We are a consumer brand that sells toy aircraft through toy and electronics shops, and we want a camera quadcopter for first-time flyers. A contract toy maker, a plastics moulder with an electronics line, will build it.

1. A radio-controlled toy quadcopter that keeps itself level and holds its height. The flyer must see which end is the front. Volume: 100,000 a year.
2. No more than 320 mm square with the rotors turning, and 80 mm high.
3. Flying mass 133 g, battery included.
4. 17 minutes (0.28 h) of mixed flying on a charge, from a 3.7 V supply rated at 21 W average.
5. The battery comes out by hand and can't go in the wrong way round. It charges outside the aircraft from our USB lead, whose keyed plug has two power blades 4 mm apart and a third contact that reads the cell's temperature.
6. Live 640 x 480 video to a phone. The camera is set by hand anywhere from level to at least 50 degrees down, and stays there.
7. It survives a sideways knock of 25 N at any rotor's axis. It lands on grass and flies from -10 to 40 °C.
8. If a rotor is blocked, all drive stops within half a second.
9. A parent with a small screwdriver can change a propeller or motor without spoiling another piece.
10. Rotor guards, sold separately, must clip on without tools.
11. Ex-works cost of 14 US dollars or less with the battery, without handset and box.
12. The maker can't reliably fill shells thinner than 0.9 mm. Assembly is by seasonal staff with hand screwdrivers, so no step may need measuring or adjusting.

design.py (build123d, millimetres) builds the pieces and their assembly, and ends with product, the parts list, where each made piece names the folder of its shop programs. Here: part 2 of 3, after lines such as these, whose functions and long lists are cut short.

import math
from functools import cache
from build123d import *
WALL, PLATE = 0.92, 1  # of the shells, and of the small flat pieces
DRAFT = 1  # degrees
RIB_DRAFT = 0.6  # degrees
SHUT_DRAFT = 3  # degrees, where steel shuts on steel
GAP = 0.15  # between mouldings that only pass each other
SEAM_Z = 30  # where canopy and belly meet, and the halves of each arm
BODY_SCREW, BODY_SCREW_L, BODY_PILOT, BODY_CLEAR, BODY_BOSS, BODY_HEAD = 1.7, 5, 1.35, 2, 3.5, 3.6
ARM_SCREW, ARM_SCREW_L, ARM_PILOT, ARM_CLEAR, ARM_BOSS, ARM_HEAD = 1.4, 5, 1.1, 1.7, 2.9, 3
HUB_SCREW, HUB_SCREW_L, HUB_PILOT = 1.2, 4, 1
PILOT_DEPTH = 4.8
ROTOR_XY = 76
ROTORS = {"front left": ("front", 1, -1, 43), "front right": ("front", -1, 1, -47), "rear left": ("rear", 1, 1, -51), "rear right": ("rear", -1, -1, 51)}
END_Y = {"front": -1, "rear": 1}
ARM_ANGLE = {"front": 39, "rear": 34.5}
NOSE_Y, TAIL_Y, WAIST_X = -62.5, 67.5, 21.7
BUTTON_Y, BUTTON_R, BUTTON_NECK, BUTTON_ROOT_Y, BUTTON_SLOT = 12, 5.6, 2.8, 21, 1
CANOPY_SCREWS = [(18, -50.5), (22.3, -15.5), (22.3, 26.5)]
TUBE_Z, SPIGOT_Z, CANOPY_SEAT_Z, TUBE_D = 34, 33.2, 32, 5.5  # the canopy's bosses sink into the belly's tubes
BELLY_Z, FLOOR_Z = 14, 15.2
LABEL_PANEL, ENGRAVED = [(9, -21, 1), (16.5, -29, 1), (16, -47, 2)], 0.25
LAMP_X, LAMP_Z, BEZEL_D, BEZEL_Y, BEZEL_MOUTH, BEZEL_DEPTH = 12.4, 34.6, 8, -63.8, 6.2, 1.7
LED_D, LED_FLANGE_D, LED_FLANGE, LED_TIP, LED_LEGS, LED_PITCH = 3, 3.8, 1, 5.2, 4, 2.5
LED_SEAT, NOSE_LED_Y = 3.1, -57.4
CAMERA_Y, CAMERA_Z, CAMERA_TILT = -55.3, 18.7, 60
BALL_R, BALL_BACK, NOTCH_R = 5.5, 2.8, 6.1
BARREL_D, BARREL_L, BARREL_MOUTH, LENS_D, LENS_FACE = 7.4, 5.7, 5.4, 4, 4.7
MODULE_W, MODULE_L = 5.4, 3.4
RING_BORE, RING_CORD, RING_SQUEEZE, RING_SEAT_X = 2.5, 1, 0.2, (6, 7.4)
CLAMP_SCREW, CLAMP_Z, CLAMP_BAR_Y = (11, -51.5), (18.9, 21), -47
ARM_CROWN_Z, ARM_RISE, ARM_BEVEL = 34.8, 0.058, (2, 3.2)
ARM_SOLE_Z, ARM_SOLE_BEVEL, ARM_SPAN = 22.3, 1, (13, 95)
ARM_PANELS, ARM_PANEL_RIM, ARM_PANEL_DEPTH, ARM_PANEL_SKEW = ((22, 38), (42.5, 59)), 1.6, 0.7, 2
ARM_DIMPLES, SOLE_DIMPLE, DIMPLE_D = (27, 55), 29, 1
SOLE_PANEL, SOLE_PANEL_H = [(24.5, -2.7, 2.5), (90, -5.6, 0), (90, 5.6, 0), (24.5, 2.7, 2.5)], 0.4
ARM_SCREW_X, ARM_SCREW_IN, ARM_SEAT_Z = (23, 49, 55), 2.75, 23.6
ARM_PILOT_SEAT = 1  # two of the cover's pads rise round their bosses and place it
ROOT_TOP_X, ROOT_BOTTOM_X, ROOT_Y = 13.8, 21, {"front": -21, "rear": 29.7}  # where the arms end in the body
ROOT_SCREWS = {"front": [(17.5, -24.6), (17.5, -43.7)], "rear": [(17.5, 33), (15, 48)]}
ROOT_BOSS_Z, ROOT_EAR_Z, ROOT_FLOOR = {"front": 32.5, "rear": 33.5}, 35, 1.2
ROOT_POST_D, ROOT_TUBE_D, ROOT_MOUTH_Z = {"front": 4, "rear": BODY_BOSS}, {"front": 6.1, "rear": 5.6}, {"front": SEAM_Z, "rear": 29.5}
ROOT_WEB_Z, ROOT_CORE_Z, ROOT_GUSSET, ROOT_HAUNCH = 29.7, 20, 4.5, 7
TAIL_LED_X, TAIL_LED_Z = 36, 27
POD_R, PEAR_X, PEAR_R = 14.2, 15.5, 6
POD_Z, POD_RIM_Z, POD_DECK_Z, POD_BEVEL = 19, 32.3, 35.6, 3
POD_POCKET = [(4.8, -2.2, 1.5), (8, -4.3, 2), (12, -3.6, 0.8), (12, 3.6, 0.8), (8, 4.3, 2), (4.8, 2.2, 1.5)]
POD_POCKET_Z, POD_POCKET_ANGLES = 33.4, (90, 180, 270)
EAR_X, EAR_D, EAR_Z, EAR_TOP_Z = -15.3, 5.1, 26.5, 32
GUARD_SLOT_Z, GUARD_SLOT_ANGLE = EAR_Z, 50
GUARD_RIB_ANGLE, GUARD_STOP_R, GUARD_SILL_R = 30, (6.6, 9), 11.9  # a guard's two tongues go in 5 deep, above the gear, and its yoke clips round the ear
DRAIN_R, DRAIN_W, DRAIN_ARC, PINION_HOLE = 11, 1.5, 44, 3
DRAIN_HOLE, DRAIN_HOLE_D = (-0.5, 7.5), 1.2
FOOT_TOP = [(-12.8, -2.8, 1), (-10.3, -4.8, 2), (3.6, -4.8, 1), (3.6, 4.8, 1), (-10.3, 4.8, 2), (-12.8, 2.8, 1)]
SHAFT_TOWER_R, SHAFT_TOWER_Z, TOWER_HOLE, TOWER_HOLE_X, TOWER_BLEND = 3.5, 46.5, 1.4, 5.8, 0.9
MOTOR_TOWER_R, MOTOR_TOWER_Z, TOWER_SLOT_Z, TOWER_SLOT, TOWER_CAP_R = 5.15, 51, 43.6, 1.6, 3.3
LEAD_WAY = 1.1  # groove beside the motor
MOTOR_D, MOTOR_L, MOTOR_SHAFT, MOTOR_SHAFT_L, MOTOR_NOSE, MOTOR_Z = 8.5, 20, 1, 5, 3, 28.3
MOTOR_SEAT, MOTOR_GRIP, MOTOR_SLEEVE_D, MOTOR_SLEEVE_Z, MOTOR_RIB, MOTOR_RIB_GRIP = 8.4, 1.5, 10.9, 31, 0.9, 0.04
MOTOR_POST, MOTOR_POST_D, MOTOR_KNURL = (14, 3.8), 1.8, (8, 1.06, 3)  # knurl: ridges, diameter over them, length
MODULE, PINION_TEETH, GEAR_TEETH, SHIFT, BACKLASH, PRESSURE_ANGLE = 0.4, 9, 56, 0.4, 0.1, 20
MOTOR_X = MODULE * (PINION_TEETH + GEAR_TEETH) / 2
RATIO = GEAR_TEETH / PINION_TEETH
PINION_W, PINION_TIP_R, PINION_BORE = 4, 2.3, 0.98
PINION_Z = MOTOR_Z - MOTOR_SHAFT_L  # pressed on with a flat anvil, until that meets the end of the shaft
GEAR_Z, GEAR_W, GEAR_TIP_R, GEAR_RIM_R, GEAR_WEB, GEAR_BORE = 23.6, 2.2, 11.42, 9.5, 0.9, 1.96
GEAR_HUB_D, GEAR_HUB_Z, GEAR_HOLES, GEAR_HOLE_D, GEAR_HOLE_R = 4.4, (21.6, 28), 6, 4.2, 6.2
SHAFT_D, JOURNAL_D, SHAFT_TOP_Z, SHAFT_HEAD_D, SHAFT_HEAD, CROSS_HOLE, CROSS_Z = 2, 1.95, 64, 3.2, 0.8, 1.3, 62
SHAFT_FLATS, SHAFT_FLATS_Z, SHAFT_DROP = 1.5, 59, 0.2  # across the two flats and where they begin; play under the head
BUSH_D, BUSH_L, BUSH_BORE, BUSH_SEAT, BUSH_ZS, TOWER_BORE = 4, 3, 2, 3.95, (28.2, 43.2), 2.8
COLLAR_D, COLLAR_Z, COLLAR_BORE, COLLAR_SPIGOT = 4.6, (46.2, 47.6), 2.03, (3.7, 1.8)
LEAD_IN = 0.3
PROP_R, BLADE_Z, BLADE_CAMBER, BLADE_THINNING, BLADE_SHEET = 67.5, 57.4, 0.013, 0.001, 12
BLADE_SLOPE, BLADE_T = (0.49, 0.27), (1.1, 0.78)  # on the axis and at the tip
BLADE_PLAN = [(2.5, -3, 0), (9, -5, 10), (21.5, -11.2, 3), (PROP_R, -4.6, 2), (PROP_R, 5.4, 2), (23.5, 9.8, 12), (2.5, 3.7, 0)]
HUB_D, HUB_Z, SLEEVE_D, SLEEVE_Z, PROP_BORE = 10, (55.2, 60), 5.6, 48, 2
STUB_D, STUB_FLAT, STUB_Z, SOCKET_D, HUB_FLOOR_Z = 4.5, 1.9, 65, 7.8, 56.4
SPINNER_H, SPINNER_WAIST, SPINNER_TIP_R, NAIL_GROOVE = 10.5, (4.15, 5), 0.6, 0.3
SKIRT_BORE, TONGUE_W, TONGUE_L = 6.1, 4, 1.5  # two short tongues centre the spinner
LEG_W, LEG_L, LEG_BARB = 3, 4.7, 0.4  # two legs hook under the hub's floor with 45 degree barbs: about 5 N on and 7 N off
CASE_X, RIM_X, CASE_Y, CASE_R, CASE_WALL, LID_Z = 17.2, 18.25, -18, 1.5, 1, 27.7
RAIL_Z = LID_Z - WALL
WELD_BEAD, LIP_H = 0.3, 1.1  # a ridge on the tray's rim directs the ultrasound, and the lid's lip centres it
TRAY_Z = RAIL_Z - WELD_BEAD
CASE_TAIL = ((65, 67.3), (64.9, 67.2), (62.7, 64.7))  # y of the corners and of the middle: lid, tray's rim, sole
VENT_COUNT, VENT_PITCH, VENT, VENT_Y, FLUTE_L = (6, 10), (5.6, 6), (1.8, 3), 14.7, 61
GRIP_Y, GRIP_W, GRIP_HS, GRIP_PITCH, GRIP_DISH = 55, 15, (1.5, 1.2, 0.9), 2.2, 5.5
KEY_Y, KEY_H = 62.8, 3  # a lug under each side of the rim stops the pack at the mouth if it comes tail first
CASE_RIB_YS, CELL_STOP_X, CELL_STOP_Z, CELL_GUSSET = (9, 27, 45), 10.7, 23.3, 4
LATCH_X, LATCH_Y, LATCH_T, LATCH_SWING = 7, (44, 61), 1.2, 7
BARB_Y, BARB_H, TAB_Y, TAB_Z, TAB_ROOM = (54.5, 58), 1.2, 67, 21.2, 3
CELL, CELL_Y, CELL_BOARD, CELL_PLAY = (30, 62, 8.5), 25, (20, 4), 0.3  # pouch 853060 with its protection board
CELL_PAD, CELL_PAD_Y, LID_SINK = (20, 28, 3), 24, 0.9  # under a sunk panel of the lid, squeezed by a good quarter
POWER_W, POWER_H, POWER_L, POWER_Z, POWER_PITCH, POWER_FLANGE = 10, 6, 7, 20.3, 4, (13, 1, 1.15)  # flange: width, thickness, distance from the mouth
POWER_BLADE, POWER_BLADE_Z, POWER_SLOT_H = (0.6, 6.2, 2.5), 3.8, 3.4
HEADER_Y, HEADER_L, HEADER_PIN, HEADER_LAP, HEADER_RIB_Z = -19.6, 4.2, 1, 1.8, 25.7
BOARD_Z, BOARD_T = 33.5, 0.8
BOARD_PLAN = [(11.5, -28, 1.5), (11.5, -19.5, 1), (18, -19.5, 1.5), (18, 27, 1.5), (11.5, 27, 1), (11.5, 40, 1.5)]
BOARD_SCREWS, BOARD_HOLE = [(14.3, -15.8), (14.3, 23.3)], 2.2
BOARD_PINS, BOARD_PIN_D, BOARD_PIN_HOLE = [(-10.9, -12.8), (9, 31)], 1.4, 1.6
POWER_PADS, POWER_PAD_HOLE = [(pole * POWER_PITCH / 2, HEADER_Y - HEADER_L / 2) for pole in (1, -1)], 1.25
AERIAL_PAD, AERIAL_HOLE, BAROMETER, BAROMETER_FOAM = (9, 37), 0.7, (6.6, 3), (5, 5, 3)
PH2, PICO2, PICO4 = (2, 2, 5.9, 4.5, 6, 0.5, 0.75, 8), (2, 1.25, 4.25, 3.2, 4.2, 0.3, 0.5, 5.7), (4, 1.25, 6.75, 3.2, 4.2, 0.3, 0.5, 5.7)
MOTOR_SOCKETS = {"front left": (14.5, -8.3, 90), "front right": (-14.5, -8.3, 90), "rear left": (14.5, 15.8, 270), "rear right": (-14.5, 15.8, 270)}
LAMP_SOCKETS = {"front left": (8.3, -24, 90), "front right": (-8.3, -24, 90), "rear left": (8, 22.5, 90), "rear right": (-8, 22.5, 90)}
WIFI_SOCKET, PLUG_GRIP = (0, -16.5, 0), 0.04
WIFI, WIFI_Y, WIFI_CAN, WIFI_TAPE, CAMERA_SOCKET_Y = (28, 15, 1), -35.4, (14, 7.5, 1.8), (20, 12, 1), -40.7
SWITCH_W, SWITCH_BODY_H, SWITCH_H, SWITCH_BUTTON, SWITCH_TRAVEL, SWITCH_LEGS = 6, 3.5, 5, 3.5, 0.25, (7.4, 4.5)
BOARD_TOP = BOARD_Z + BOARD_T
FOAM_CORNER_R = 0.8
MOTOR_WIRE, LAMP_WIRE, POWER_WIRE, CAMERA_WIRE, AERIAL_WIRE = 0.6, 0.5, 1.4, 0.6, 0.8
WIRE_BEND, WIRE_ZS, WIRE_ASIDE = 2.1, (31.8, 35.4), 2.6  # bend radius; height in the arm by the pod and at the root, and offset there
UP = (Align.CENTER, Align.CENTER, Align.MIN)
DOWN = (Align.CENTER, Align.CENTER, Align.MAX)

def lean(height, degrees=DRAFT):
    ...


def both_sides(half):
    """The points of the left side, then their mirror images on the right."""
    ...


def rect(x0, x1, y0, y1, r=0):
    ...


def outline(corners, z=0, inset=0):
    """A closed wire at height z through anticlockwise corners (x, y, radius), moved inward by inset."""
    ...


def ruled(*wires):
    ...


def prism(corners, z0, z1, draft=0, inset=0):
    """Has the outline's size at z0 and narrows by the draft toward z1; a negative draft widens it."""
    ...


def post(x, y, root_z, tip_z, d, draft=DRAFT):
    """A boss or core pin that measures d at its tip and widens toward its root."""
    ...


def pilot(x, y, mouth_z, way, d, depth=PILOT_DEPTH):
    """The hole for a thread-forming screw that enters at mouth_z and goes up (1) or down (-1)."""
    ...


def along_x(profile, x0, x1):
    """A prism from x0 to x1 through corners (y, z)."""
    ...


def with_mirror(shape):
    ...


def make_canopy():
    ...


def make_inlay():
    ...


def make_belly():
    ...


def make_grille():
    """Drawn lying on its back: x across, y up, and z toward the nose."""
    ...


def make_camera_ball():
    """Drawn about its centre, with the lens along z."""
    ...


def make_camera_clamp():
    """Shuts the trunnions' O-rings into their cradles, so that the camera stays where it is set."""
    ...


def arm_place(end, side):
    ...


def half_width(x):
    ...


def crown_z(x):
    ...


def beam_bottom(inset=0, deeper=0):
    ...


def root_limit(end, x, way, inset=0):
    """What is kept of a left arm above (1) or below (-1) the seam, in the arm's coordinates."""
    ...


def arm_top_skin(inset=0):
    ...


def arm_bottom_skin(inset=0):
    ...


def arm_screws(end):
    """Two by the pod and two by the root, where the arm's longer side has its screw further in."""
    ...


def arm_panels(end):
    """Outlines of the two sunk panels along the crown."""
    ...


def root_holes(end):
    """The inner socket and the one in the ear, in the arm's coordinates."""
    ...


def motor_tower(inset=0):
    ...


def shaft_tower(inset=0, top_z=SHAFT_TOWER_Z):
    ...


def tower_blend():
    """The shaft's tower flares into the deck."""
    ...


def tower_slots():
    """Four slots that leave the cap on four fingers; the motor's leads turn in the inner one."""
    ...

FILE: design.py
@cache
def arm_top(end):
    """The left arm's upper half, with the pod's deck and the towers of shaft and motor."""
    roots, boss_z, motor_top = root_holes(end), ARM_SEAT_Z + WALL, MOTOR_Z + MOTOR_L
    (inner, (ear_x, ear_y)), post_z, tube_r = roots, ROOT_BOSS_Z[end], ROOT_TUBE_D[end] / 2
    mouth_z, socket_d = ROOT_MOUTH_Z[end], ROOT_POST_D[end] + 0.1
    out = math.copysign(1, ear_y)
    crown = Plane((0, 0, ARM_CROWN_Z), x_dir=(1, 0, ARM_RISE), z_dir=(-ARM_RISE, 0, 1))
    guard_ribs = [Rot(0, 0, 180 + way * GUARD_RIB_ANGLE) for way in (-1, 1)]
    with BuildPart() as top:
        add(arm_top_skin())
        add(arm_top_skin(WALL), mode=Mode.SUBTRACT)

        with BuildPart(mode=Mode.PRIVATE) as pads:
            backing = [(0, -2.2, 0), *POD_POCKET[1:-1], (0, 2.2, 0)]
            add([Rot(0, 0, angle) * prism(backing, POD_POCKET_Z - WALL, POD_DECK_Z, inset=-WALL) for angle in POD_POCKET_ANGLES])
            add([crown * prism(panel, -ARM_PANEL_DEPTH - WALL, 0, -25, -0.6) for panel in arm_panels(end)])
            add([prism(rect(x - 0.6, x + 0.6, y, 2 * y), SEAM_Z + 0.3, SEAM_Z + 10, -RIB_DRAFT) for x, y in arm_screws(end)])
            add([post(x, y, SEAM_Z + 10, boss_z, ARM_BOSS) for x, y in arm_screws(end)])
            add([turn * prism(rect(GUARD_STOP_R[0], POD_R, -WALL / 2, WALL / 2), SEAM_Z, POD_DECK_Z, -RIB_DRAFT) for turn in guard_ribs])

            # The inner socket hangs from the crown, and ribs tie it and the ear to the side walls
            (x, y), wall_y = ROOT_SCREWS[end][0], half_width(ear_x)
            add(post(*inner, SEAM_Z + 10, SEAM_Z, ROOT_TUBE_D[end] + 0.2))
            add(arm_place(end, 1).inverse() * prism(rect(x, x + 20, y - PLATE / 2, y + PLATE / 2), SEAM_Z + 0.3, SEAM_Z + 10, -RIB_DRAFT))
            add(prism(rect(ear_x - PLATE / 2, ear_x + PLATE / 2, out * (wall_y - ROOT_GUSSET), out * wall_y), SEAM_Z + 0.3, SEAM_Z + 10, -RIB_DRAFT))
            add(arm_top_skin(WALL / 2).fuse(beam_bottom(WALL / 2)), mode=Mode.INTERSECT)
        add(pads.part)
        add([turn * prism(rect(*GUARD_STOP_R, -WALL / 2, WALL / 2), SEAM_Z, GUARD_SLOT_Z, RIB_DRAFT) for turn in guard_ribs])

        # The ear at the pod's tip takes the cover's fifth screw
        add(post(EAR_X, 0, SEAM_Z, EAR_Z, ARM_BOSS + 0.2))
        add(prism(rect(EAR_X - 1.6, EAR_X + 2.4, -1.6, 1.6, 1.55), SEAM_Z, EAR_TOP_Z, SHUT_DRAFT))

        # Towers, and their sleeves under the deck
        add([shaft_tower(), motor_tower(), tower_blend()])
        add(post(0, 0, POD_DECK_Z - 0.3, BUSH_ZS[0] + 0.3, BUSH_D + 2.2))
        add(post(MOTOR_X, 0, POD_DECK_Z - 0.3, MOTOR_SLEEVE_Z, MOTOR_SLEEVE_D))
        with BuildSketch(Plane.XZ):
            seat, floor, ceiling = BUSH_SEAT / 2, BUSH_ZS[0] + BUSH_L, BUSH_ZS[1]
            Polygon((0, BUSH_ZS[0]), (seat + 2 * LEAD_IN, BUSH_ZS[0]), (seat, BUSH_ZS[0] + 2 * LEAD_IN), (seat, floor),
                    (TOWER_BORE / 2 + lean(ceiling - floor), floor), (TOWER_BORE / 2, ceiling), (seat, ceiling),
                    (seat, SHAFT_TOWER_Z - 0.8), (seat + LEAD_IN, SHAFT_TOWER_Z - 0.5), (COLLAR_D / 2 + 0.3, SHAFT_TOWER_Z - 0.5), (COLLAR_D / 2 + 0.3, SHAFT_TOWER_Z), (0, SHAFT_TOWER_Z), align=None)
        revolve(axis=Axis.Z, mode=Mode.SUBTRACT)
        with BuildSketch(Plane.XZ.shift_origin((MOTOR_X, 0, 0))):
            seat, grip_z = MOTOR_SEAT / 2, motor_top - MOTOR_GRIP
            Polygon((0, MOTOR_SLEEVE_Z), (seat + lean(grip_z - MOTOR_SLEEVE_Z), MOTOR_SLEEVE_Z), (seat, grip_z), (seat, motor_top),
                    (seat - 0.7, motor_top), (seat - 0.9, MOTOR_TOWER_Z - WALL), (0, MOTOR_TOWER_Z - WALL), align=None)
        revolve(axis=Axis((MOTOR_X, 0, 0), (0, 0, 1)), mode=Mode.SUBTRACT)

        # Three crush ribs, whose crests have no draft, grip the can down to the sleeve's mouth and hold the gears' centres
        rib = [(-MOTOR_RIB_GRIP, MOTOR_SLEEVE_Z + 3 * LEAD_IN), (0.3, MOTOR_SLEEVE_Z), (0.6, MOTOR_SLEEVE_Z), (0.6, grip_z + 0.1), (-MOTOR_RIB_GRIP, grip_z + 0.1)]
        taper = prism(rect(-MOTOR_RIB / 2, MOTOR_RIB / 2, -1, 1), grip_z + 0.1, MOTOR_SLEEVE_Z, DRAFT)
        with Locations((MOTOR_X, 0, 0)), PolarLocations(MOTOR_D / 2, 3, 60):
            add((along_x(rib, -MOTOR_RIB, MOTOR_RIB) & taper).rotate(Axis.Z, -90))
        add(prism(rect(MOTOR_X, MOTOR_X + MOTOR_D / 2 + LEAD_WAY, -TOWER_SLOT / 2 + 0.05, TOWER_SLOT / 2 - 0.05), TOWER_SLOT_Z + 0.2, SEAM_Z, -RIB_DRAFT), mode=Mode.SUBTRACT)
        sleeve_x = MOTOR_X + MOTOR_SLEEVE_D / 2  # the leads leave by a notch in the sleeve, open up to the crown
        add(prism(rect(MOTOR_X, sleeve_x + PLATE, -TOWER_SLOT / 2 - 0.3, TOWER_SLOT / 2 + 0.3), crown_z(sleeve_x) - WALL, SEAM_Z, -SHUT_DRAFT), mode=Mode.SUBTRACT)
        add(prism(rect(SHAFT_TOWER_R - 0.2, MOTOR_X - MOTOR_TOWER_R - 0.2, -2.3, 2.3, 0.8), SHAFT_TOWER_Z - WALL, POD_RIM_Z, -RIB_DRAFT), mode=Mode.SUBTRACT)
        add(post(TOWER_HOLE_X, 0, SHAFT_TOWER_Z - 2, SHAFT_TOWER_Z + 1, TOWER_HOLE, 0), mode=Mode.SUBTRACT)
        add(tower_slots(), mode=Mode.SUBTRACT)

        # Sunk pockets in the deck, and two sunk panels along the crown
        add([Rot(0, 0, angle) * prism(POD_POCKET, POD_POCKET_Z, POD_DECK_Z + 1, -SHUT_DRAFT) for angle in POD_POCKET_ANGLES], mode=Mode.SUBTRACT)
        add([crown * prism(panel, -ARM_PANEL_DEPTH, 0.2, -25) for panel in arm_panels(end)], mode=Mode.SUBTRACT)
        add([crown * post(x, 0, 0, -ARM_PANEL_DEPTH - 0.2, DIMPLE_D, 15) for x in ARM_DIMPLES], mode=Mode.SUBTRACT)

        add([pilot(x, y, boss_z, 1, ARM_PILOT) for x, y in arm_screws(end)] + [pilot(EAR_X, 0, EAR_Z, 1, ARM_PILOT, PILOT_DEPTH - 0.2)], mode=Mode.SUBTRACT)
        add(root_limit(end, ROOT_TOP_X, 1), mode=Mode.INTERSECT)

        # The root's ear, the two sockets and the wells for their screws
        near, far = out * (half_width(ear_x) - WALL * 0.7), ear_y + out * (tube_r + 0.1)
        plan = [(x, y, tube_r if y == far else 0) for x, y, _ in rect(ear_x - tube_r - 0.1, ear_x + tube_r + 0.1, near, far)]
        add(prism(plan, SEAM_Z, ROOT_EAR_Z, DRAFT))
        if mouth_z < SEAM_Z:
            add([post(x, y, SEAM_Z, mouth_z, ROOT_TUBE_D[end] - 0.1, 2 * DRAFT) for x, y in roots])
        for x, y in roots:
            add(post(x, y, mouth_z - 0.1, post_z, socket_d, RIB_DRAFT), mode=Mode.SUBTRACT)
            add(post(x, y, mouth_z - 0.1, mouth_z + LEAD_IN, socket_d, 45), mode=Mode.SUBTRACT)
            add(post(x, y, SEAM_Z + 11, post_z + ROOT_FLOOR, BODY_HEAD, RIB_DRAFT), mode=Mode.SUBTRACT)
            add(post(x, y, post_z - 0.1, post_z + ROOT_FLOOR + 0.1, BODY_CLEAR, 0), mode=Mode.SUBTRACT)
    return top.part


def guard_slot():
    reach, half = POD_R + 1, (POD_R + 1) * math.tan(math.radians(GUARD_SLOT_ANGLE))
    return prism([(-reach, -half, 0), (-POD_R / 2, -half * POD_R / 2 / reach, 0), (-POD_R / 2, half * POD_R / 2 / reach, 0), (-reach, half, 0)], GUARD_SLOT_Z, SEAM_Z + 1, -SHUT_DRAFT)


@cache
def arm_bottom(end):
    """The left arm's lower half, with the pod's cup and the foot."""
    with BuildPart() as bottom:
        add(arm_bottom_skin())
        add(prism(SOLE_PANEL, ARM_SOLE_Z + 0.2, ARM_SOLE_Z - SOLE_PANEL_H, 10))
        add(arm_bottom_skin(WALL), mode=Mode.SUBTRACT)
        add(prism(SOLE_PANEL, ARM_SOLE_Z + WALL + 0.1, ARM_SOLE_Z + PLATE - SOLE_PANEL_H, 10, PLATE), mode=Mode.SUBTRACT)
        add(post(SOLE_DIMPLE, 0, POD_Z, ARM_SOLE_Z - SOLE_PANEL_H + 0.2, DIMPLE_D, 15), mode=Mode.SUBTRACT)

        # Two posts beside the pinion keep the motor up in its tower
        add([post(MOTOR_POST[0], way * MOTOR_POST[1], POD_Z + WALL / 2, MOTOR_Z - GAP, MOTOR_POST_D) for way in (-1, 1)])

        # A rib in the foot catches the shaft when its propeller is off or is pushed on
        with BuildPart(mode=Mode.PRIVATE) as catch:
            add(prism(rect(0, POD_R / 2, -WALL / 2, WALL / 2), POD_Z + WALL / 2, 0, -RIB_DRAFT))
            add(arm_bottom_skin(WALL / 2), mode=Mode.INTERSECT)
        add(catch.part)
        add(prism(rect(0, FOOT_TOP[2][0], -WALL / 2, WALL / 2), POD_Z + WALL / 2, GEAR_HUB_Z[0] - SHAFT_HEAD - SHAFT_DROP))

        seats, boss_z = arm_screws(end)[1:3], ARM_SEAT_Z + WALL
        with BuildPart(mode=Mode.PRIVATE) as pads:
            for x, y in arm_screws(end):
                add(prism(rect(x - 2.5, x + 2.5, y - math.copysign(2.5, y), 3 * y, 2.2), ARM_SOLE_Z, boss_z + ARM_PILOT_SEAT * ((x, y) in seats)))
            add([post(x, y, boss_z + ARM_PILOT_SEAT, boss_z, ARM_BOSS + 0.06, 8) for x, y in seats], mode=Mode.SUBTRACT)
            add(beam_bottom(WALL / 2), mode=Mode.INTERSECT)
        add(pads.part)
        add([prism(rect(x - ARM_HEAD / 2, x + ARM_HEAD / 2, y - math.copysign(ARM_HEAD / 2, y), 3 * y, 1.45), ARM_SEAT_Z, ARM_SOLE_Z - 1) for x, y in arm_screws(end)], mode=Mode.SUBTRACT)
        add([post(x, y, ARM_SOLE_Z, ARM_SEAT_Z + 2, ARM_CLEAR, 0) for x, y in arm_screws(end)], mode=Mode.SUBTRACT)

        # Ear, and the guard's slot with a rib at each end
        r = EAR_D / 2
        add(prism([(EAR_X - r, -r, r - 0.1), (EAR_X + r + 0.2, -r, 0), (EAR_X + r + 0.2, r, 0), (EAR_X - r, r, r - 0.1)], EAR_Z, POD_Z, RIB_DRAFT))
        add(post(EAR_X, 0, POD_Z - 1, EAR_Z - WALL, ARM_HEAD, RIB_DRAFT), mode=Mode.SUBTRACT)
        add(post(EAR_X, 0, POD_Z, EAR_Z + 1, ARM_CLEAR, 0), mode=Mode.SUBTRACT)
        add([Rot(0, 0, 180 + way * (GUARD_SLOT_ANGLE + 3)) * prism(rect(POD_R - 0.6, POD_R + 0.7, -0.55, 0.55), SEAM_Z, GUARD_SLOT_Z - 0.5, DRAFT) for way in (-1, 1)])
        add(guard_slot(), mode=Mode.SUBTRACT)
        add([Rot(0, 0, 180 + way * GUARD_RIB_ANGLE) * prism(rect(GUARD_SILL_R, POD_R - 0.6, -WALL / 2, WALL / 2), GUARD_SLOT_Z, POD_Z + WALL / 2, -RIB_DRAFT) for way in (-1, 1)])

        # Two drain slots, two small holes, and the hole under the pinion
        with BuildSketch(Plane.XY.offset(POD_Z - 1)):
            for middle in (90, 270):
                SlotArc(Edge.make_circle(DRAIN_R, start_angle=middle - DRAIN_ARC / 2, end_angle=middle + DRAIN_ARC / 2), DRAIN_W)
            with Locations((MOTOR_X, 0)):
                Circle(PINION_HOLE / 2)
            with Locations(*[(DRAIN_HOLE[0], way * DRAIN_HOLE[1]) for way in (-1, 1)]):
                Circle(DRAIN_HOLE_D / 2)
        extrude(amount=3, mode=Mode.SUBTRACT)

        if end == "rear":
            add(post(TAIL_LED_X, 0, ARM_SOLE_Z + 0.3, TAIL_LED_Z - LED_FLANGE, LED_SEAT + 2 * WALL))
            add(post(TAIL_LED_X, 0, POD_Z, SEAM_Z, LED_SEAT, 0), mode=Mode.SUBTRACT)
        add(root_limit(end, ROOT_BOTTOM_X, -1), mode=Mode.INTERSECT)
    return bottom.part


def mirrored(left):
    with BuildPart() as right:
        mirror(left, about=Plane.XZ)
    return right.part


def make_front_left_arm():
    return arm_top("front")


def make_front_right_arm():
    return mirrored(arm_top("front"))


def make_rear_left_arm():
    return arm_top("rear")


def make_rear_right_arm():
    return mirrored(arm_top("rear"))


def make_front_left_arm_cover():
    return arm_bottom("front")


def make_front_right_arm_cover():
    return mirrored(arm_bottom("front"))


def make_rear_left_arm_cover():
    return arm_bottom("rear")


def make_rear_right_arm_cover():
    return mirrored(arm_bottom("rear"))


# ---------------------------------------------------------------- rotors


def blade_curve(x, side):
    """Across the blade at x: its upper (1), middle (0) or lower (-1) surface, a parabola."""
    slope, t = (root + (tip - root) * abs(x) / PROP_R for root, tip in (BLADE_SLOPE, BLADE_T))
    slope = math.copysign(slope, x)
    top, sag = BLADE_Z + side * t / 2, (BLADE_CAMBER + side * BLADE_THINNING / 2) * BLADE_SHEET**2
    return Edge.make_bezier((x, -BLADE_SHEET, top - slope * BLADE_SHEET - sag), (x, 0, top + sag), (x, BLADE_SHEET, top + slope * BLADE_SHEET - sag))


def blade():
    sections = []
    for x in (0, PROP_R + 1):
        upper, lower = blade_curve(x, 1), blade_curve(x, -1)
        sections.append(Wire([upper, Edge.make_line(upper @ 1, lower @ 1), lower, Edge.make_line(lower @ 0, upper @ 0)]))
    return ruled(*sections) & prism(BLADE_PLAN, SLEEVE_Z, CROSS_Z)


def hub_windows():
    """A slot across the hub's floor, which the stub parts into two windows: the spinner's legs bend in toward the stub, and hook under the outer edges."""
    floor = post(0, 0, HUB_Z[0], HUB_FLOOR_Z, SOCKET_D + 2 * LEG_BARB + 0.1)
    return floor & prism(rect(-LEG_W / 2 - GAP, LEG_W / 2 + GAP, -HUB_D, HUB_D), HUB_Z[0] - 1, HUB_Z[1])


@cache
def make_propeller_ccw():
    with BuildPart() as propeller:
        add([post(0, 0, BLADE_Z, end_z, HUB_D - 0.1) for end_z in HUB_Z])
        chamfer(propeller.edges().sort_by(Axis.Z)[-1], NAIL_GROOVE)
        with PolarLocations(0, 2):
            add(blade())
        add(post(0, 0, HUB_Z[0], SLEEVE_Z, SLEEVE_D))
        add(post(0, 0, HUB_Z[1] + 1, HUB_FLOOR_Z, SOCKET_D, RIB_DRAFT), mode=Mode.SUBTRACT)
        add(hub_windows(), mode=Mode.SUBTRACT)

        # The stub takes the cross screw, which works as a pin in shear and which the spinner keeps in
        add(post(0, 0, HUB_Z[0], STUB_Z, STUB_D))
        add(prism(rect(-STUB_D / 2, STUB_D / 2, STUB_FLAT, STUB_D / 2 + 0.5), HUB_Z[1] + 0.5, STUB_Z + 1, -DRAFT), mode=Mode.SUBTRACT)
        with Locations((0, 0, CROSS_Z)):
            Cylinder(HUB_PILOT / 2, STUB_D + 1, rotation=(90, 0, 0), mode=Mode.SUBTRACT)

        # The bore's two flats carry the torque and its blind end stops on the shaft, so that the cross holes line up
        with BuildPart(mode=Mode.PRIVATE) as bore:
            with BuildSketch(Plane.XZ):
                r, seat, seat_z, grip_z = PROP_BORE / 2, COLLAR_SPIGOT[0] / 2 + 0.03, SLEEVE_Z + COLLAR_SPIGOT[1], SHAFT_TOP_Z - 2.8
                Polygon((0, SLEEVE_Z), (seat + 0.2, SLEEVE_Z), (seat, SLEEVE_Z + LEAD_IN), (seat, seat_z), (r + 0.5, seat_z),
                        (r + lean(grip_z - seat_z, RIB_DRAFT), seat_z + 0.5), (r, grip_z), (r, SHAFT_TOP_Z), (0, SHAFT_TOP_Z), align=None)
            revolve(axis=Axis.Z)
            for way in (-1, 1):
                y, ramp_z = way * (SHAFT_FLATS + 0.05) / 2, SHAFT_FLATS_Z + LEAD_IN
                add(along_x([(1.5 * y, ramp_z), (y, ramp_z + 3 * LEAD_IN), (y, STUB_Z), (1.5 * y, STUB_Z)], -2 * r, 2 * r), mode=Mode.SUBTRACT)
        add(bore.part, mode=Mode.SUBTRACT)
    return propeller.part


def make_propeller_cw():
    return mirrored(make_propeller_ccw())


def make_spinner():
    """Its shoulder lies on z = 0."""
    r, (waist_r, waist_z), bore, skirt = HUB_D / 2, SPINNER_WAIST, SKIRT_BORE / 2, SOCKET_D / 2 - 0.03
    catch_z, barb = HUB_FLOOR_Z - HUB_Z[1], SOCKET_D / 2 + LEG_BARB
    with BuildPart() as spinner:
        with BuildSketch(Plane.XZ):
            with BuildLine():
                Polyline((bore, waist_z - 1.5), (bore + 0.1, -LEG_L), (skirt - 0.1, -LEG_L), (barb, catch_z - LEG_BARB), (skirt, catch_z + 0.03),
                         (skirt, 0), (r - NAIL_GROOVE, 0), (r, NAIL_GROOVE))
                ThreePointArc((r, NAIL_GROOVE), (waist_r, waist_z), (SPINNER_TIP_R, SPINNER_H))
                Polyline((SPINNER_TIP_R, SPINNER_H), (0, SPINNER_H), (0, SPINNER_H - 1.6), (SPINNER_TIP_R, SPINNER_H - 1.6))
                TangentArc((bore, waist_z - 1.5), (SPINNER_TIP_R, SPINNER_H - 1.6), tangent=(-0.05, 1))
            make_face()
        revolve(axis=Axis.Z)
        fillet(spinner.edges().filter_by(GeomType.CIRCLE).sort_by(Axis.Z)[-1], 0.8)

        # Of the skirt, two legs and two short tongues are left
        for top_z, width in ((0, TONGUE_W), (-TONGUE_L, 0)):
            with BuildSketch(Plane.XY.offset(top_z)):
                Circle(HUB_D)
                Rectangle(LEG_W, 2 * HUB_D, mode=Mode.SUBTRACT)
                if width:
                    Rectangle(2 * HUB_D, width, mode=Mode.SUBTRACT)
            extrude(amount=-LEG_L, mode=Mode.SUBTRACT)
    return spinner.part


def gear_outline(teeth, shift, tip_r):
    """Involute teeth, the first on +x."""
    pitch_r, alpha = MODULE * teeth / 2, math.radians(PRESSURE_ANGLE)
    base_r, root_r = pitch_r * math.cos(alpha), pitch_r - MODULE * (1.35 - shift)
    thickness = MODULE * (math.pi / 2 + 2 * shift * math.tan(alpha)) - BACKLASH / 2

    def flank(r, tooth, side):
        roll = math.acos(min(base_r / r, 1))
        angle = 2 * math.pi * tooth / teeth + side * (thickness / 2 / pitch_r + math.tan(alpha) - alpha - math.tan(roll) + roll)
        return r * math.cos(angle), r * math.sin(angle)

    foot_r, edges = max(base_r, root_r), []
    radii = [foot_r, (foot_r + tip_r) / 2, tip_r]
    for k in range(teeth):
        edges += [Edge.make_three_point_arc(*(flank(r, k, side) for r in radii)) for side in (-1, 1)]
        edges += [Edge.make_line(flank(tip_r, k, -1), flank(tip_r, k, 1)), Edge.make_line(flank(root_r, k, 1), flank(root_r, k + 1, -1))]
        if root_r < base_r:
            edges += [Edge.make_line(flank(root_r, k, side), flank(base_r, k, side)) for side in (-1, 1)]
    return Face(Wire(edges))


def make_main_gear():
    with BuildPart() as gear:
        with BuildSketch(Plane.XY.offset(GEAR_Z)):
            add(gear_outline(GEAR_TEETH, -SHIFT, GEAR_TIP_R))
        extrude(amount=GEAR_W)
        middle = GEAR_Z + GEAR_W / 2
        for way, end_z in zip((-1, 1), GEAR_HUB_Z):
            add(post(0, 0, middle + way * GEAR_W, middle + way * GEAR_WEB / 2, 2 * GEAR_RIM_R, 10), mode=Mode.SUBTRACT)
            add(post(0, 0, middle, end_z, GEAR_HUB_D - 0.6 * (way > 0), DRAFT))
        with Locations((0, 0, middle)), PolarLocations(GEAR_HOLE_R, GEAR_HOLES):
            Hole(GEAR_HOLE_D / 2)
        with Locations((0, 0, GEAR_HUB_Z[1])):
            CounterSinkHole(GEAR_BORE / 2, GEAR_BORE / 2 + LEAD_IN, counter_sink_angle=90)
        with Locations((0, 0, GEAR_HUB_Z[0])):
            Cone(GEAR_BORE / 2 + LEAD_IN, GEAR_BORE / 2, LEAD_IN, align=UP, mode=Mode.SUBTRACT)
    return gear.part


def make_pinion():
    with BuildPart() as pinion:
        with BuildSketch():
            add(gear_outline(PINION_TEETH, SHIFT, PINION_TIP_R))
            Circle(PINION_BORE / 2, mode=Mode.SUBTRACT)
        extrude(amount=PINION_W)
        chamfer(pinion.edges().filter_by(GeomType.CIRCLE).filter_by(lambda edge: abs(edge.radius - PINION_BORE / 2) < 0.001), LEAD_IN)
    return pinion.part


def make_rotor_shaft():
    """A headed pin, knurled where the gear sits, sized down where it runs, and with two flats for the propeller; the head takes the lift."""
    with BuildPart() as shaft:
        with Locations((0, 0, GEAR_HUB_Z[0])):
            Cylinder(JOURNAL_D / 2, SHAFT_TOP_Z - GEAR_HUB_Z[0], align=UP)
            Cylinder(SHAFT_D / 2, GEAR_HUB_Z[1] - GEAR_HUB_Z[0] - LEAD_IN, align=UP)
            Cylinder(SHAFT_HEAD_D / 2, SHAFT_HEAD, align=DOWN)
        chamfer(shaft.edges().sort_by(Axis.Z)[-1], LEAD_IN)
        fillet(shaft.edges().sort_by(Axis.Z)[0], 0.2)
        with Locations((0, 0, SHAFT_FLATS_Z)), GridLocations(0, SHAFT_FLATS + SHAFT_D, 1, 2):
            Box(SHAFT_D, SHAFT_D, SHAFT_TOP_Z - SHAFT_FLATS_Z, align=UP, mode=Mode.SUBTRACT)
        with Locations((0, 0, CROSS_Z)):
            Cylinder(CROSS_HOLE / 2, 2 * SHAFT_D, rotation=(90, 0, 0), mode=Mode.SUBTRACT)
    return shaft.part


def make_collar():
    """Slips over the shaft and centres the propeller's sleeve, which shuts it in."""
    with BuildPart() as collar:
        Cylinder(COLLAR_D / 2, COLLAR_Z[1] - COLLAR_Z[0], align=UP)
        Cylinder(COLLAR_SPIGOT[0] / 2, COLLAR_Z[1] - COLLAR_Z[0] + COLLAR_SPIGOT[1], align=UP)
        with Locations(Rot(180, 0, 0)):
            CounterSinkHole(COLLAR_BORE / 2, COLLAR_BORE / 2 + LEAD_IN, counter_sink_angle=90)
    return collar.part


# ---------------------------------------------------------------- battery


def case_plan(level, half_width, narrower=0, r=CASE_R):
    corner_y, middle_y = CASE_TAIL[level]
    return both_sides([(half_width - narrower, CASE_Y + narrower, r), (half_width - narrower, corner_y, r), (0, middle_y, 70)])


def tray_rim(inset, z=TRAY_Z):
    """The corners are as round inside as outside."""
    return outline(case_plan(1, CASE_X, r=CASE_R + inset), z, inset)

def tray_skin(inset=0):
    floor = inset / CASE_WALL * (FLOOR_Z - BELLY_Z)
    return ruled(tray_rim(inset), outline(case_plan(2, CASE_X, lean(TRAY_Z - BELLY_Z), CASE_R + inset), BELLY_Z + floor, inset))


def tray_notches():
    """For the socket at the nose, and for the latch's tab at the tail, whose travel the floor of its notch ends."""
    return [prism(rect(-POWER_W / 2 - 0.1, POWER_W / 2 + 0.1, CASE_Y - 1, CASE_Y + 1.5), POWER_Z, LID_Z, -SHUT_DRAFT),
            prism(rect(-LATCH_X - 0.5, LATCH_X + 0.5, LATCH_Y[1], TAIL_Y + 1), TAB_Z - TAB_ROOM, LID_Z, -SHUT_DRAFT)]


def make_battery_tray():
    (columns, rows), (pitch_x, pitch_y) = VENT_COUNT, VENT_PITCH
    with BuildPart() as tray:
        add(tray_skin())
        add(tray_skin(CASE_WALL), mode=Mode.SUBTRACT)
        outside, inside = (ruled(tray_rim(CASE_WALL / 2 + way * WELD_BEAD), tray_rim(CASE_WALL / 2 + way * 0.05, RAIL_Z)) for way in (-1, 1))
        add(outside - inside)
        add(with_mirror(prism(rect(CASE_X - CASE_WALL / 2, RIM_X, KEY_Y, KEY_Y + PLATE), TRAY_Z, TRAY_Z - KEY_H, RIB_DRAFT)))
        add(tray_notches(), mode=Mode.SUBTRACT)

        # Gusseted stops bear on the pouch's shoulders, beside its protection board, and a wall shuts it off from the tab's recess
        wall_x, floor_z = CASE_X - 0.6, FLOOR_Z - 0.3
        front, back = CELL_Y - CELL[1] / 2 + CELL_BOARD[1] - CELL_PLAY, CELL_Y + CELL[1] / 2 + CELL_PLAY
        ribs = [rect(CELL[0] / 2 + CELL_PLAY, wall_x, y - PLATE / 2, y + PLATE / 2) for y in CASE_RIB_YS]
        ribs += [rect(CELL_STOP_X, wall_x, front - PLATE, front), rect(CELL_STOP_X, CELL_STOP_X + PLATE, front - PLATE - CELL_GUSSET, front)]

        # The socket's flange lies between the front wall and two ribs, and its body on a third
        width, thick, depth = POWER_FLANGE
        x, y = width / 2 + 2 * GAP, CASE_Y + depth + thick + GAP
        ribs += [rect(POWER_W / 2 + GAP, x + PLATE, y, y + PLATE), rect(x, x + PLATE, CASE_Y + 0.6, y + PLATE)]
        add([side for rib in ribs for side in with_mirror(prism(rib, CELL_STOP_Z, floor_z, -RIB_DRAFT))])
        add(prism(rect(-wall_x, wall_x, back, back + WALL), CELL_STOP_Z, floor_z, -RIB_DRAFT))
        add(prism(rect(-PLATE / 2, PLATE / 2, CASE_Y + 0.6, CASE_Y + POWER_L - 1), POWER_Z, floor_z, -RIB_DRAFT))

        # Six flutes of ten vents, lines between them, and a dish ahead of the grip's ridges
        with BuildSketch(Plane((0, VENT_Y, BELLY_Z))):
            with GridLocations(pitch_x, 0, columns, 1):
                Rectangle(VENT[0] + 0.4, FLUTE_L)
            with GridLocations(pitch_x, 0, columns - 1, 1):
                Rectangle(1, FLUTE_L)
            with Locations((0, GRIP_Y - VENT_Y)):
                Circle(GRIP_DISH)
                Rectangle(GRIP_W, GRIP_W, align=(Align.CENTER, Align.MIN), mode=Mode.SUBTRACT)
        extrude(amount=ENGRAVED, mode=Mode.SUBTRACT)
        for k, height in enumerate(GRIP_HS):
            y = GRIP_Y + k * GRIP_PITCH
            add(prism(rect(-GRIP_W / 2, GRIP_W / 2, y - 0.55, y + 0.55, 0.4), BELLY_Z + 2 * ENGRAVED, BELLY_Z - height, DRAFT))
        with BuildSketch(Plane((0, VENT_Y, BELLY_Z))):
            with GridLocations(pitch_x, pitch_y, columns, rows):
                RectangleRounded(*VENT, 0.6)
        extrude(amount=FLOOR_Z - BELLY_Z, mode=Mode.SUBTRACT)
    return tray.part


def make_battery_lid():
    """Its rim slides on the belly's rails, and the square barb of its tongue locks in the channel's roof.

    The tongue steps down to a tab in the tail: about 2 N on it frees the barb, and a finger on the tray's grip draws the pack out.
    """
    under, (root, step), tab_top = RAIL_Z, LATCH_Y, TAB_Z + LATCH_T
    with BuildPart() as lid:
        add(ruled(tray_rim(CASE_WALL + 0.05, under), tray_rim(CASE_WALL + 0.25, under - LIP_H)))
        add(ruled(*(tray_rim(CASE_WALL + WALL + 0.25, z) for z in (under, under - LIP_H))), mode=Mode.SUBTRACT)
        add(prism(rect(-POWER_FLANGE[0] / 2 - 0.5, POWER_FLANGE[0] / 2 + 0.5, CASE_Y, CASE_Y + POWER_L), under, under - LIP_H), mode=Mode.SUBTRACT)
        add(prism(case_plan(0, RIM_X), under, LID_Z))
        panel = rect(-CELL_PAD[0] / 2, CELL_PAD[0] / 2, CELL_PAD_Y - CELL_PAD[1] / 2, CELL_PAD_Y + CELL_PAD[1] / 2, 1)
        add(prism(panel, under - LID_SINK, under, -45, -0.6))
        add(prism(panel, LID_Z - LID_SINK, LID_Z, -45), mode=Mode.SUBTRACT)
        add(prism(rect(-LATCH_X - 1, LATCH_X + 1, root, TAIL_Y + 1), under - LIP_H, LID_Z), mode=Mode.SUBTRACT)
        with BuildSketch(Plane.YZ):
            Polygon((root - 3, under), (root - 1, LID_Z - LATCH_T), (step - LATCH_T, LID_Z - LATCH_T), (step - LATCH_T + 0.4, TAB_Z), (TAB_Y, TAB_Z),
                    (TAB_Y, tab_top + 0.6), (TAB_Y - 0.8, tab_top + 0.6), (TAB_Y - 1.4, tab_top), (step + 0.4, tab_top), (step, LID_Z), (root - 3, LID_Z), align=None)
        extrude(amount=LATCH_X, both=True)
        with BuildSketch(Plane.YZ):
            Polygon((BARB_Y[0], LID_Z), (BARB_Y[1], LID_Z), (BARB_Y[1], LID_Z + BARB_H), (BARB_Y[1] - 0.7, LID_Z + BARB_H), align=None)
        extrude(amount=LATCH_X - 1, both=True)
    return lid.part


def foam_pad(size):
    with BuildPart() as pad:
        with BuildSketch():
            RectangleRounded(*size[:2], FOAM_CORNER_R)
        extrude(amount=size[2])
    return pad.part


def make_cell_pad():
    return foam_pad(CELL_PAD)


def make_wifi_tape():
    return foam_pad(WIFI_TAPE)


def make_barometer_foam():
    return foam_pad(BAROMETER_FOAM)


# ---------------------------------------------------------------- flight board


def sockets():
    return [*((PH2, at) for at in MOTOR_SOCKETS.values()), *((PICO2, at) for at in LAMP_SOCKETS.values()), (PICO4, WIFI_SOCKET)]


def make_flight_board():
    with BuildPart() as board:
        with BuildSketch():
            add(Face(outline(both_sides(BOARD_PLAN))))
            for spots, d in ((both_sides(BOARD_SCREWS), BOARD_HOLE), (BOARD_PINS, BOARD_PIN_HOLE), (POWER_PADS, POWER_PAD_HOLE), ([AERIAL_PAD], AERIAL_HOLE)):
                with Locations(*spots):
                    Circle(d / 2, mode=Mode.SUBTRACT)
            for (pins, pitch, *_, hole, _), (x, y, angle) in sockets():
                with Locations(Location((x, y), angle)), GridLocations(pitch, 0, pins, 1):
                    Circle(hole / 2, mode=Mode.SUBTRACT)
        extrude(amount=BOARD_T)
    return board.part


# ---------------------------------------------------------------- bought parts


def tapping_screw(d, length):
    head_r, head_h = 0.95 * d, 0.83 * d
    with BuildPart() as screw:
        with BuildSketch(Plane.XZ):
            Polygon((0, -length), (0.1 * d, -length), (d / 2, 0.8 * d - length), (d / 2, 0), (head_r, 0), (head_r, 0.55 * head_h), (0.68 * head_r, head_h), (0, head_h), align=None)
        revolve(axis=Axis.Z)
        with BuildSketch(Plane.XY.offset(head_h)):
            Rectangle(d, d / 4)
            Rectangle(d / 4, d)
        extrude(amount=-0.6 * head_h, mode=Mode.SUBTRACT)
    return screw.part


def make_motor_can():
    """Front face on z = 0, shaft downward."""
    with BuildPart() as can:
        Cylinder(MOTOR_D / 2, MOTOR_L, align=UP)
        fillet(can.edges().group_by(Axis.Z)[0], 0.4)
        Cylinder(MOTOR_NOSE / 2, 0.5, align=DOWN)
        with Locations((0, 0, MOTOR_L)):
            Cylinder(MOTOR_D / 2 - 0.5, 0.4, align=DOWN, mode=Mode.SUBTRACT)
        with Locations((0, 0, -1)):
            Cylinder(MOTOR_SHAFT / 2 + 0.03, MOTOR_L - 1.9, align=UP, mode=Mode.SUBTRACT)
    return can.part


def make_motor_shaft():
    with BuildPart() as shaft:
        with Locations((0, 0, -MOTOR_SHAFT_L)):
            Cylinder(MOTOR_SHAFT / 2, MOTOR_SHAFT_L + MOTOR_L - 3, align=UP)
        chamfer(shaft.edges().group_by(Axis.Z)[0], 0.1)
        ridges, over, length = MOTOR_KNURL
        with BuildSketch(Plane.XY.offset(0.6 - MOTOR_SHAFT_L)):
            with PolarLocations(over / 2 - 0.1, ridges):
                RegularPolygon(0.1, 4)
        extrude(amount=length)
    return shaft.part


def make_bush():
    with BuildPart() as bush:
        Cylinder(BUSH_D / 2, BUSH_L, align=UP)
        Hole(BUSH_BORE / 2)
    return bush.part


def make_led():
    with BuildPart() as led:
        Cylinder(LED_D / 2, LED_TIP, align=UP)
        fillet(led.edges().sort_by(Axis.Z)[-1], LED_D / 2 - 0.05)
        Cylinder(LED_FLANGE_D / 2, LED_FLANGE, align=UP)
        with GridLocations(LED_PITCH, 0, 2, 1):
            Box(0.5, 0.5, LED_LEGS, align=DOWN)
    return led.part


def make_o_ring():
    with BuildPart() as ring:
        Torus((RING_BORE + RING_CORD) / 2, RING_CORD / 2)
    return ring.part


def make_camera_module():
    with BuildPart() as module:
        with Locations((0, 0, -BALL_BACK)):
            Box(MODULE_W, MODULE_W, MODULE_L, align=UP)
            Cylinder(LENS_D / 2, BALL_BACK + LENS_FACE, align=UP)
        with Locations((0, 0, LENS_FACE)):
            Cone(0.9, 1.4, 0.5, align=DOWN, mode=Mode.SUBTRACT)
    return module.part


def make_camera_lens():
    with BuildPart() as lens:
        with Locations((0, 0, LENS_FACE - 0.5)):
            Cylinder(0.88, 0.4, align=UP)
        fillet(lens.edges().sort_by(Axis.Z)[-1], 0.35)
    return lens.part


def make_wifi_module():
    with BuildPart() as module:
        Box(*WIFI, align=UP)
        with Locations((0, 0.8, WIFI[2])):
            Box(*WIFI_CAN, align=UP)
    return module.part


def make_cell():
    (width, length, height), (board_w, board_l) = CELL, CELL_BOARD
    with BuildPart() as cell:
        with Locations((0, board_l / 2, 0)):
            Box(width, length - board_l, height, align=UP)
        fillet(cell.edges().filter_by(Axis.Y), 1.5)
        with Locations((0, (board_l - length) / 2, 1)):
            Box(board_w, board_l, height / 2, align=UP)
    return cell.part


def make_battery_socket():
    """Its mouth lies on y = 0. The slots lie above its middle, so that a plug goes in one way only; the narrow one is the thermistor's, for the charger."""
    (thick, long, _), (flange_w, flange_t, flange_y) = POWER_BLADE, POWER_FLANGE
    with BuildPart() as socket:
        Box(POWER_W, POWER_L, POWER_H, align=(Align.CENTER, Align.MIN, Align.MIN))
        with Locations((0, flange_y, 0)):
            Box(flange_w, flange_t, POWER_H, align=(Align.CENTER, Align.MIN, Align.MIN))
        with Locations((0, 0, POWER_BLADE_Z - 0.1)):
            Box(thick - 0.1, long, POWER_SLOT_H, mode=Mode.SUBTRACT)
            with GridLocations(POWER_PITCH, 0, 2, 1):
                Box(thick + 0.1, 2 * long - 1, POWER_SLOT_H, mode=Mode.SUBTRACT)
    return socket.part


def make_battery_plug():
    """Its face lies on y = 0; each blade turns up inside it to a pin through the flight board."""
    height = BOARD_Z - POWER_Z
    with BuildPart() as plug:
        Box(POWER_W, HEADER_L, height, align=(Align.CENTER, Align.MAX, Align.MIN))
        with Locations((0, 0, POWER_BLADE_Z)), GridLocations(POWER_PITCH, 0, 2, 1):
            Box(*POWER_BLADE, align=(Align.CENTER, Align.MIN, Align.CENTER))
        chamfer(plug.edges().filter_by(Axis.Z).group_by(Axis.Y)[-1], 0.2)
        with Locations((0, -HEADER_L / 2, height)), GridLocations(POWER_PITCH, 0, 2, 1):
            Cylinder(HEADER_PIN / 2, BOARD_T + 1.2, align=UP)
    return plug.part


def wire_socket(kind, through=True):
    """A shrouded header with a key slot, standing on the board; its pins go through, or lie on the surface."""
    pins, pitch, length, width, height, pin, _, _ = kind
    with BuildPart() as socket:
        Box(length, width, height, align=UP)
        with Locations((0, 0, 1.2)):
            Box(length - 0.9, width - 0.9, height, align=UP, mode=Mode.SUBTRACT)
            Box(pitch * 0.6, width, height, align=(Align.CENTER, Align.MIN, Align.MIN), mode=Mode.SUBTRACT)
        if through:
            with GridLocations(pitch, 0, pins, 1):
                Cylinder(pin / 2, BOARD_T + 1.5, align=DOWN)
    return socket.part


def wire_plug(kind):
    _, pitch, length, width, *_, top = kind
    with BuildPart() as plug:
        with Locations((0, 0, 1.2)):
            Box(length - 0.9, width - 0.9 + PLUG_GRIP, top - 1.2, align=UP)
            Box(pitch * 0.5, width / 2, top - 1.2, align=(Align.CENTER, Align.MIN, Align.MIN))
    return plug.part


def make_switch_body():
    with BuildPart() as body:
        Box(SWITCH_W, SWITCH_W, SWITCH_BODY_H, align=UP)
        with GridLocations(*SWITCH_LEGS, 2, 2):
            Box(1.6, 0.7, 0.3, align=UP)
        with Locations((0, 0, SWITCH_BODY_H)):
            Hole(SWITCH_BUTTON / 2 + 0.05, 0.8 + SWITCH_TRAVEL)
    return body.part


def make_switch_button():
    with BuildPart() as button:
        with Locations((0, 0, SWITCH_H)):
            Cylinder(SWITCH_BUTTON / 2, SWITCH_H - SWITCH_BODY_H + 0.8, align=DOWN)
        chamfer(button.edges().sort_by(Axis.Z)[-1], 0.15)
    return button.part


# ---------------------------------------------------------------- places

HERE, FLIP = Location(), Rot(180, 0, 0)
FORWARD = Rot(90, 0, 0)  # turns z toward the nose
ARMS = {name: arm_place(end, side) for name, (end, side, _, _) in ROTORS.items()}
SPINS = {name: Location(ARMS[name].position, (0, 0, angle)) for name, (_, _, _, angle) in ROTORS.items()}
MOTORS = {name: arm * Pos(MOTOR_X, 0, MOTOR_Z) for name, arm in ARMS.items()}
MESHED = {name: Rot(0, 0, (ARMS[name].orientation.Z - angle) * RATIO) for name, (_, _, _, angle) in ROTORS.items()}
CAMERA = Pos(0, CAMERA_Y, CAMERA_Z) * FORWARD
CAMERA_SOCKET = Pos(0, CAMERA_SOCKET_Y, FLOOR_Z + WIFI_TAPE[2] + WIFI[2])
LAMPS = {name: Pos(side * LAMP_X, NOSE_LED_Y, LAMP_Z) * FORWARD if end == "front" else ARMS[name] * Pos(TAIL_LED_X, 0, TAIL_LED_Z) * Rot(0, 0, 90) * FLIP for name, (end, side, _, _) in ROTORS.items()}


def on_board(x, y, angle=0):
    return Location((x, y, BOARD_TOP), (0, 0, angle))


def point(place, x=0, y=0, z=0):
    return [round(v, 3) for v in (place * Pos(x, y, z)).position]


def way(place, x=0, y=0, z=0):
    return [round(a - b, 3) for a, b in zip(point(place, x, y, z), point(place))]


def cover_screws(name):
    end, side, _, _ = ROTORS[name]
    return [ARMS[name] * Pos(x, side * y, z) * FLIP for x, y, z in [*((x, y, ARM_SEAT_Z) for x, y in arm_screws(end)), (EAR_X, 0, EAR_Z - WALL)]]


def cable(d, colour, *stations, bodies=()):
    """Each station is a place, a point and a direction in it; all lie on the frame but the first ones, on the bodies named."""
    on = [*bodies, *["frame"] * len(stations)]
    return {"d": d, "finish": f"{colour} rubber", "through": [[body, point(place, *at), way(place, *along)] for body, (place, at, along) in zip(on, stations)]}


def into_plug(kind, x, y, end):
    """The last bend of a lead that comes from the nose or the tail and drops into a plug on the board."""
    top = BOARD_TOP + kind[-1]
    return [(HERE, (x, y + END_Y[end] * WIRE_BEND, top + WIRE_BEND), (0, -END_Y[end], 0)), (HERE, (x, y, top), (0, 0, -1))]


def along_arm(name, y):
    """Between the cover's bosses, and out between the root's two sockets."""
    end, side, _, _ = ROTORS[name]
    angle, aside = math.radians(ARM_ANGLE[end]), side * math.copysign(WIRE_ASIDE, root_holes(end)[1][1])
    root_x = (ROTOR_XY - ROOT_TOP_X - WIRE_ASIDE * math.sin(angle)) / math.cos(angle)
    return [(ARMS[name], (ARM_SCREW_X[2], y, sum(WIRE_ZS) / 2), (1, 0, 0.1)), (ARMS[name], (root_x - 3, y + aside, WIRE_ZS[1]), (1, 0, 0.1))]


def motor_lead(name, pole, colour):
    """Over the motor's rim, down the groove beside it, and along the arm to its plug; the plus lead (pole 1) goes to pin 1."""
    (end, side, _, _), arm, (pin_x, pin_y, _) = ROTORS[name], ARMS[name], point(on_board(*MOTOR_SOCKETS[name]), -pole * PH2[1] / 2)
    y, groove_x, top = pole * 0.55 * MOTOR_WIRE, MOTOR_X + MOTOR_D / 2 + 0.75, MOTOR_Z + MOTOR_L
    r, (_, root_y, _) = 3.2 * MOTOR_WIRE, point(arm, *along_arm(name, 0)[1][1])
    return cable(MOTOR_WIRE, colour,
                 (arm, (groove_x - 1.93 * r, y, top - 0.4), (0.37, 0, 0.93)), (arm, (groove_x - r, y, top + 0.8), (1, 0, 0)), (arm, (groove_x, y, top + 0.8 - r), (0, 0, -1)),
                 (arm, (groove_x, y, WIRE_ZS[0] + WIRE_BEND), (0, 0, -1)), (arm, (groove_x + WIRE_BEND, y, WIRE_ZS[0]), (1, 0, 0)), *along_arm(name, y),
                 (HERE, (side * 12.4 + END_Y[end] * y, root_y - END_Y[end] * 7, 38.5), (0, -END_Y[end], 0.8)), *into_plug(PH2, pin_x, pin_y, end))


def lamp_lead(name, pole, colour):
    (end, _, _, _), (pin_x, pin_y, _) = ROTORS[name], point(on_board(*LAMP_SOCKETS[name]), -pole * PICO2[1] / 2)
    stations = [(LAMPS[name], (pole * LED_PITCH / 2, 0, -LED_LEGS), (0, 0, -1))]
    if end == "rear":
        stations += [(LAMPS[name], (pole * LED_PITCH / 2, WIRE_BEND, -LED_LEGS - WIRE_BEND), (0, 1, 0)), *along_arm(name, pole * 1.8 * LAMP_WIRE)]
    return cable(LAMP_WIRE, colour, *stations, *into_plug(PICO2, pin_x, pin_y, end))


def copies(piece, first, last):
    return [f"{piece}-{k}" for k in range(first, last + 1)]


if __name__ == "__main__":
    ccw, cw, spinner = make_propeller_ccw(), make_propeller_cw(), make_spinner()
    shaft, gear, pinion, bush, collar = make_rotor_shaft(), make_main_gear(), make_pinion(), make_bush(), make_collar()
    can, motor_shaft, led = make_motor_can(), make_motor_shaft(), make_led()
    body_screw, arm_screw, hub_screw = tapping_screw(BODY_SCREW, BODY_SCREW_L), tapping_screw(ARM_SCREW, ARM_SCREW_L), tapping_screw(HUB_SCREW, HUB_SCREW_L)
    motor_socket, motor_plug, lamp_socket, lamp_plug = wire_socket(PH2), wire_plug(PH2), wire_socket(PICO2), wire_plug(PICO2)

    assembly = Compound(children=[
        make_belly(),  # Belly-1
        make_canopy(),  # Canopy-1
        make_inlay(),  # Canopy inlay-1
        FORWARD * make_grille(),  # Grille-1
        ARMS["front left"] * make_front_left_arm(),  # Front left arm-1
        ARMS["front right"] * make_front_right_arm(),  # Front right arm-1
        ARMS["rear left"] * make_rear_left_arm(),  # Rear left arm-1
        ARMS["rear right"] * make_rear_right_arm(),  # Rear right arm-1
        ARMS["front left"] * make_front_left_arm_cover(),  # Front left arm cover-1
        ARMS["front right"] * make_front_right_arm_cover(),  # Front right arm cover-1
        ARMS["rear left"] * make_rear_left_arm_cover(),  # Rear left arm cover-1
        ARMS["rear right"] * make_rear_right_arm_cover(),  # Rear right arm cover-1
        *[arm * Pos(0, 0, z) * bush for arm in ARMS.values() for z in BUSH_ZS],  # Bush
        *[motor * can for motor in MOTORS.values()],  # Motor can
        *[motor * motor_shaft for motor in MOTORS.values()],  # Motor shaft
        *[ARMS[name] * Pos(MOTOR_X, 0, PINION_Z) * MESHED[name] * pinion for name in ROTORS],  # Pinion
        *[spin * gear for spin in SPINS.values()],  # Main gear
        *[spin * shaft for spin in SPINS.values()],  # Rotor shaft
        *[spin * Pos(0, 0, COLLAR_Z[0]) * collar for spin in SPINS.values()],  # Shaft collar
        SPINS["front left"] * cw,  # Orange propeller CW-1
        SPINS["front right"] * ccw,  # Orange propeller CCW-1
        SPINS["rear left"] * ccw,  # Black propeller CCW-1
        SPINS["rear right"] * cw,  # Black propeller CW-1
        *[SPINS[name] * Pos(0, 0, HUB_Z[1]) * spinner for name in ("front left", "front right")],  # Orange spinner
        *[SPINS[name] * Pos(0, 0, HUB_Z[1]) * spinner for name in ("rear left", "rear right")],  # Black spinner
        *[SPINS[name] * Pos(0, hand * STUB_FLAT, CROSS_Z) * Rot(-90 * hand, 0, 0) * hub_screw for name, (_, _, hand, _) in ROTORS.items()],  # Hub screw
        CAMERA * make_camera_ball(),  # Camera ball-1
        CAMERA * make_camera_module(),  # Camera module-1
        CAMERA * make_camera_lens(),  # Camera lens-1
        *[CAMERA * Pos(side * sum(RING_SEAT_X) / 2, 0, 0) * Rot(0, 90, 0) * make_o_ring() for side in (1, -1)],  # Friction ring
        make_camera_clamp(),  # Camera clamp-1
        *[lamp * led for lamp in LAMPS.values()],  # LED
        Pos(0, WIFI_Y, FLOOR_Z) * make_wifi_tape(),  # Foam tape-1
        Pos(0, WIFI_Y, FLOOR_Z + WIFI_TAPE[2]) * make_wifi_module(),  # WiFi module-1
        Pos(0, 0, BOARD_Z) * make_flight_board(),  # Flight board-1
        on_board(*BAROMETER) * make_barometer_foam(),  # Barometer foam-1
        on_board(0, BUTTON_Y) * make_switch_body(),  # Power switch body-1
        on_board(0, BUTTON_Y) * make_switch_button(),  # Power switch button-1
        *[on_board(*at) * motor_socket for at in MOTOR_SOCKETS.values()],  # Motor socket
        *[on_board(*at) * motor_plug for at in MOTOR_SOCKETS.values()],  # Motor plug
        *[on_board(*at) * lamp_socket for at in LAMP_SOCKETS.values()],  # LED socket
        *[on_board(*at) * lamp_plug for at in LAMP_SOCKETS.values()],  # LED plug
        on_board(*WIFI_SOCKET) * wire_socket(PICO4),  # WiFi socket-1
        on_board(*WIFI_SOCKET) * wire_plug(PICO4),  # WiFi plug-1
        CAMERA_SOCKET * wire_socket(PICO4, through=False),  # Camera socket-1
        CAMERA_SOCKET * wire_plug(PICO4),  # Camera plug-1
        Pos(0, HEADER_Y, POWER_Z) * make_battery_plug(),  # Battery plug-1
        make_battery_tray(),  # Battery tray-1
        make_battery_lid(),  # Battery lid-1
        Pos(0, CELL_Y, FLOOR_Z) * make_cell(),  # Cell-1
        Pos(0, CELL_PAD_Y, LID_Z - WALL - LID_SINK - CELL_PAD[2]) * make_cell_pad(),  # Cell pad-1
        Pos(0, CASE_Y, POWER_Z) * make_battery_socket(),  # Battery socket-1
        *[place * arm_screw for name in ROTORS for place in cover_screws(name)],  # Small screw
        *[Pos(x, y, CLAMP_Z[1]) * arm_screw for x, y in both_sides([CLAMP_SCREW])],  # Small screw
        *[Pos(side * x, y, ROOT_BOSS_Z[end] + ROOT_FLOOR) * body_screw for end, side, _, _ in ROTORS.values() for x, y in ROOT_SCREWS[end]],  # Body screw
        *[on_board(x, y) * body_screw for x, y in both_sides(BOARD_SCREWS)],  # Body screw
        *[Pos(x, y, CANOPY_SEAT_Z) * FLIP * body_screw for x, y in both_sides(CANOPY_SCREWS)],  # Body screw
    ])
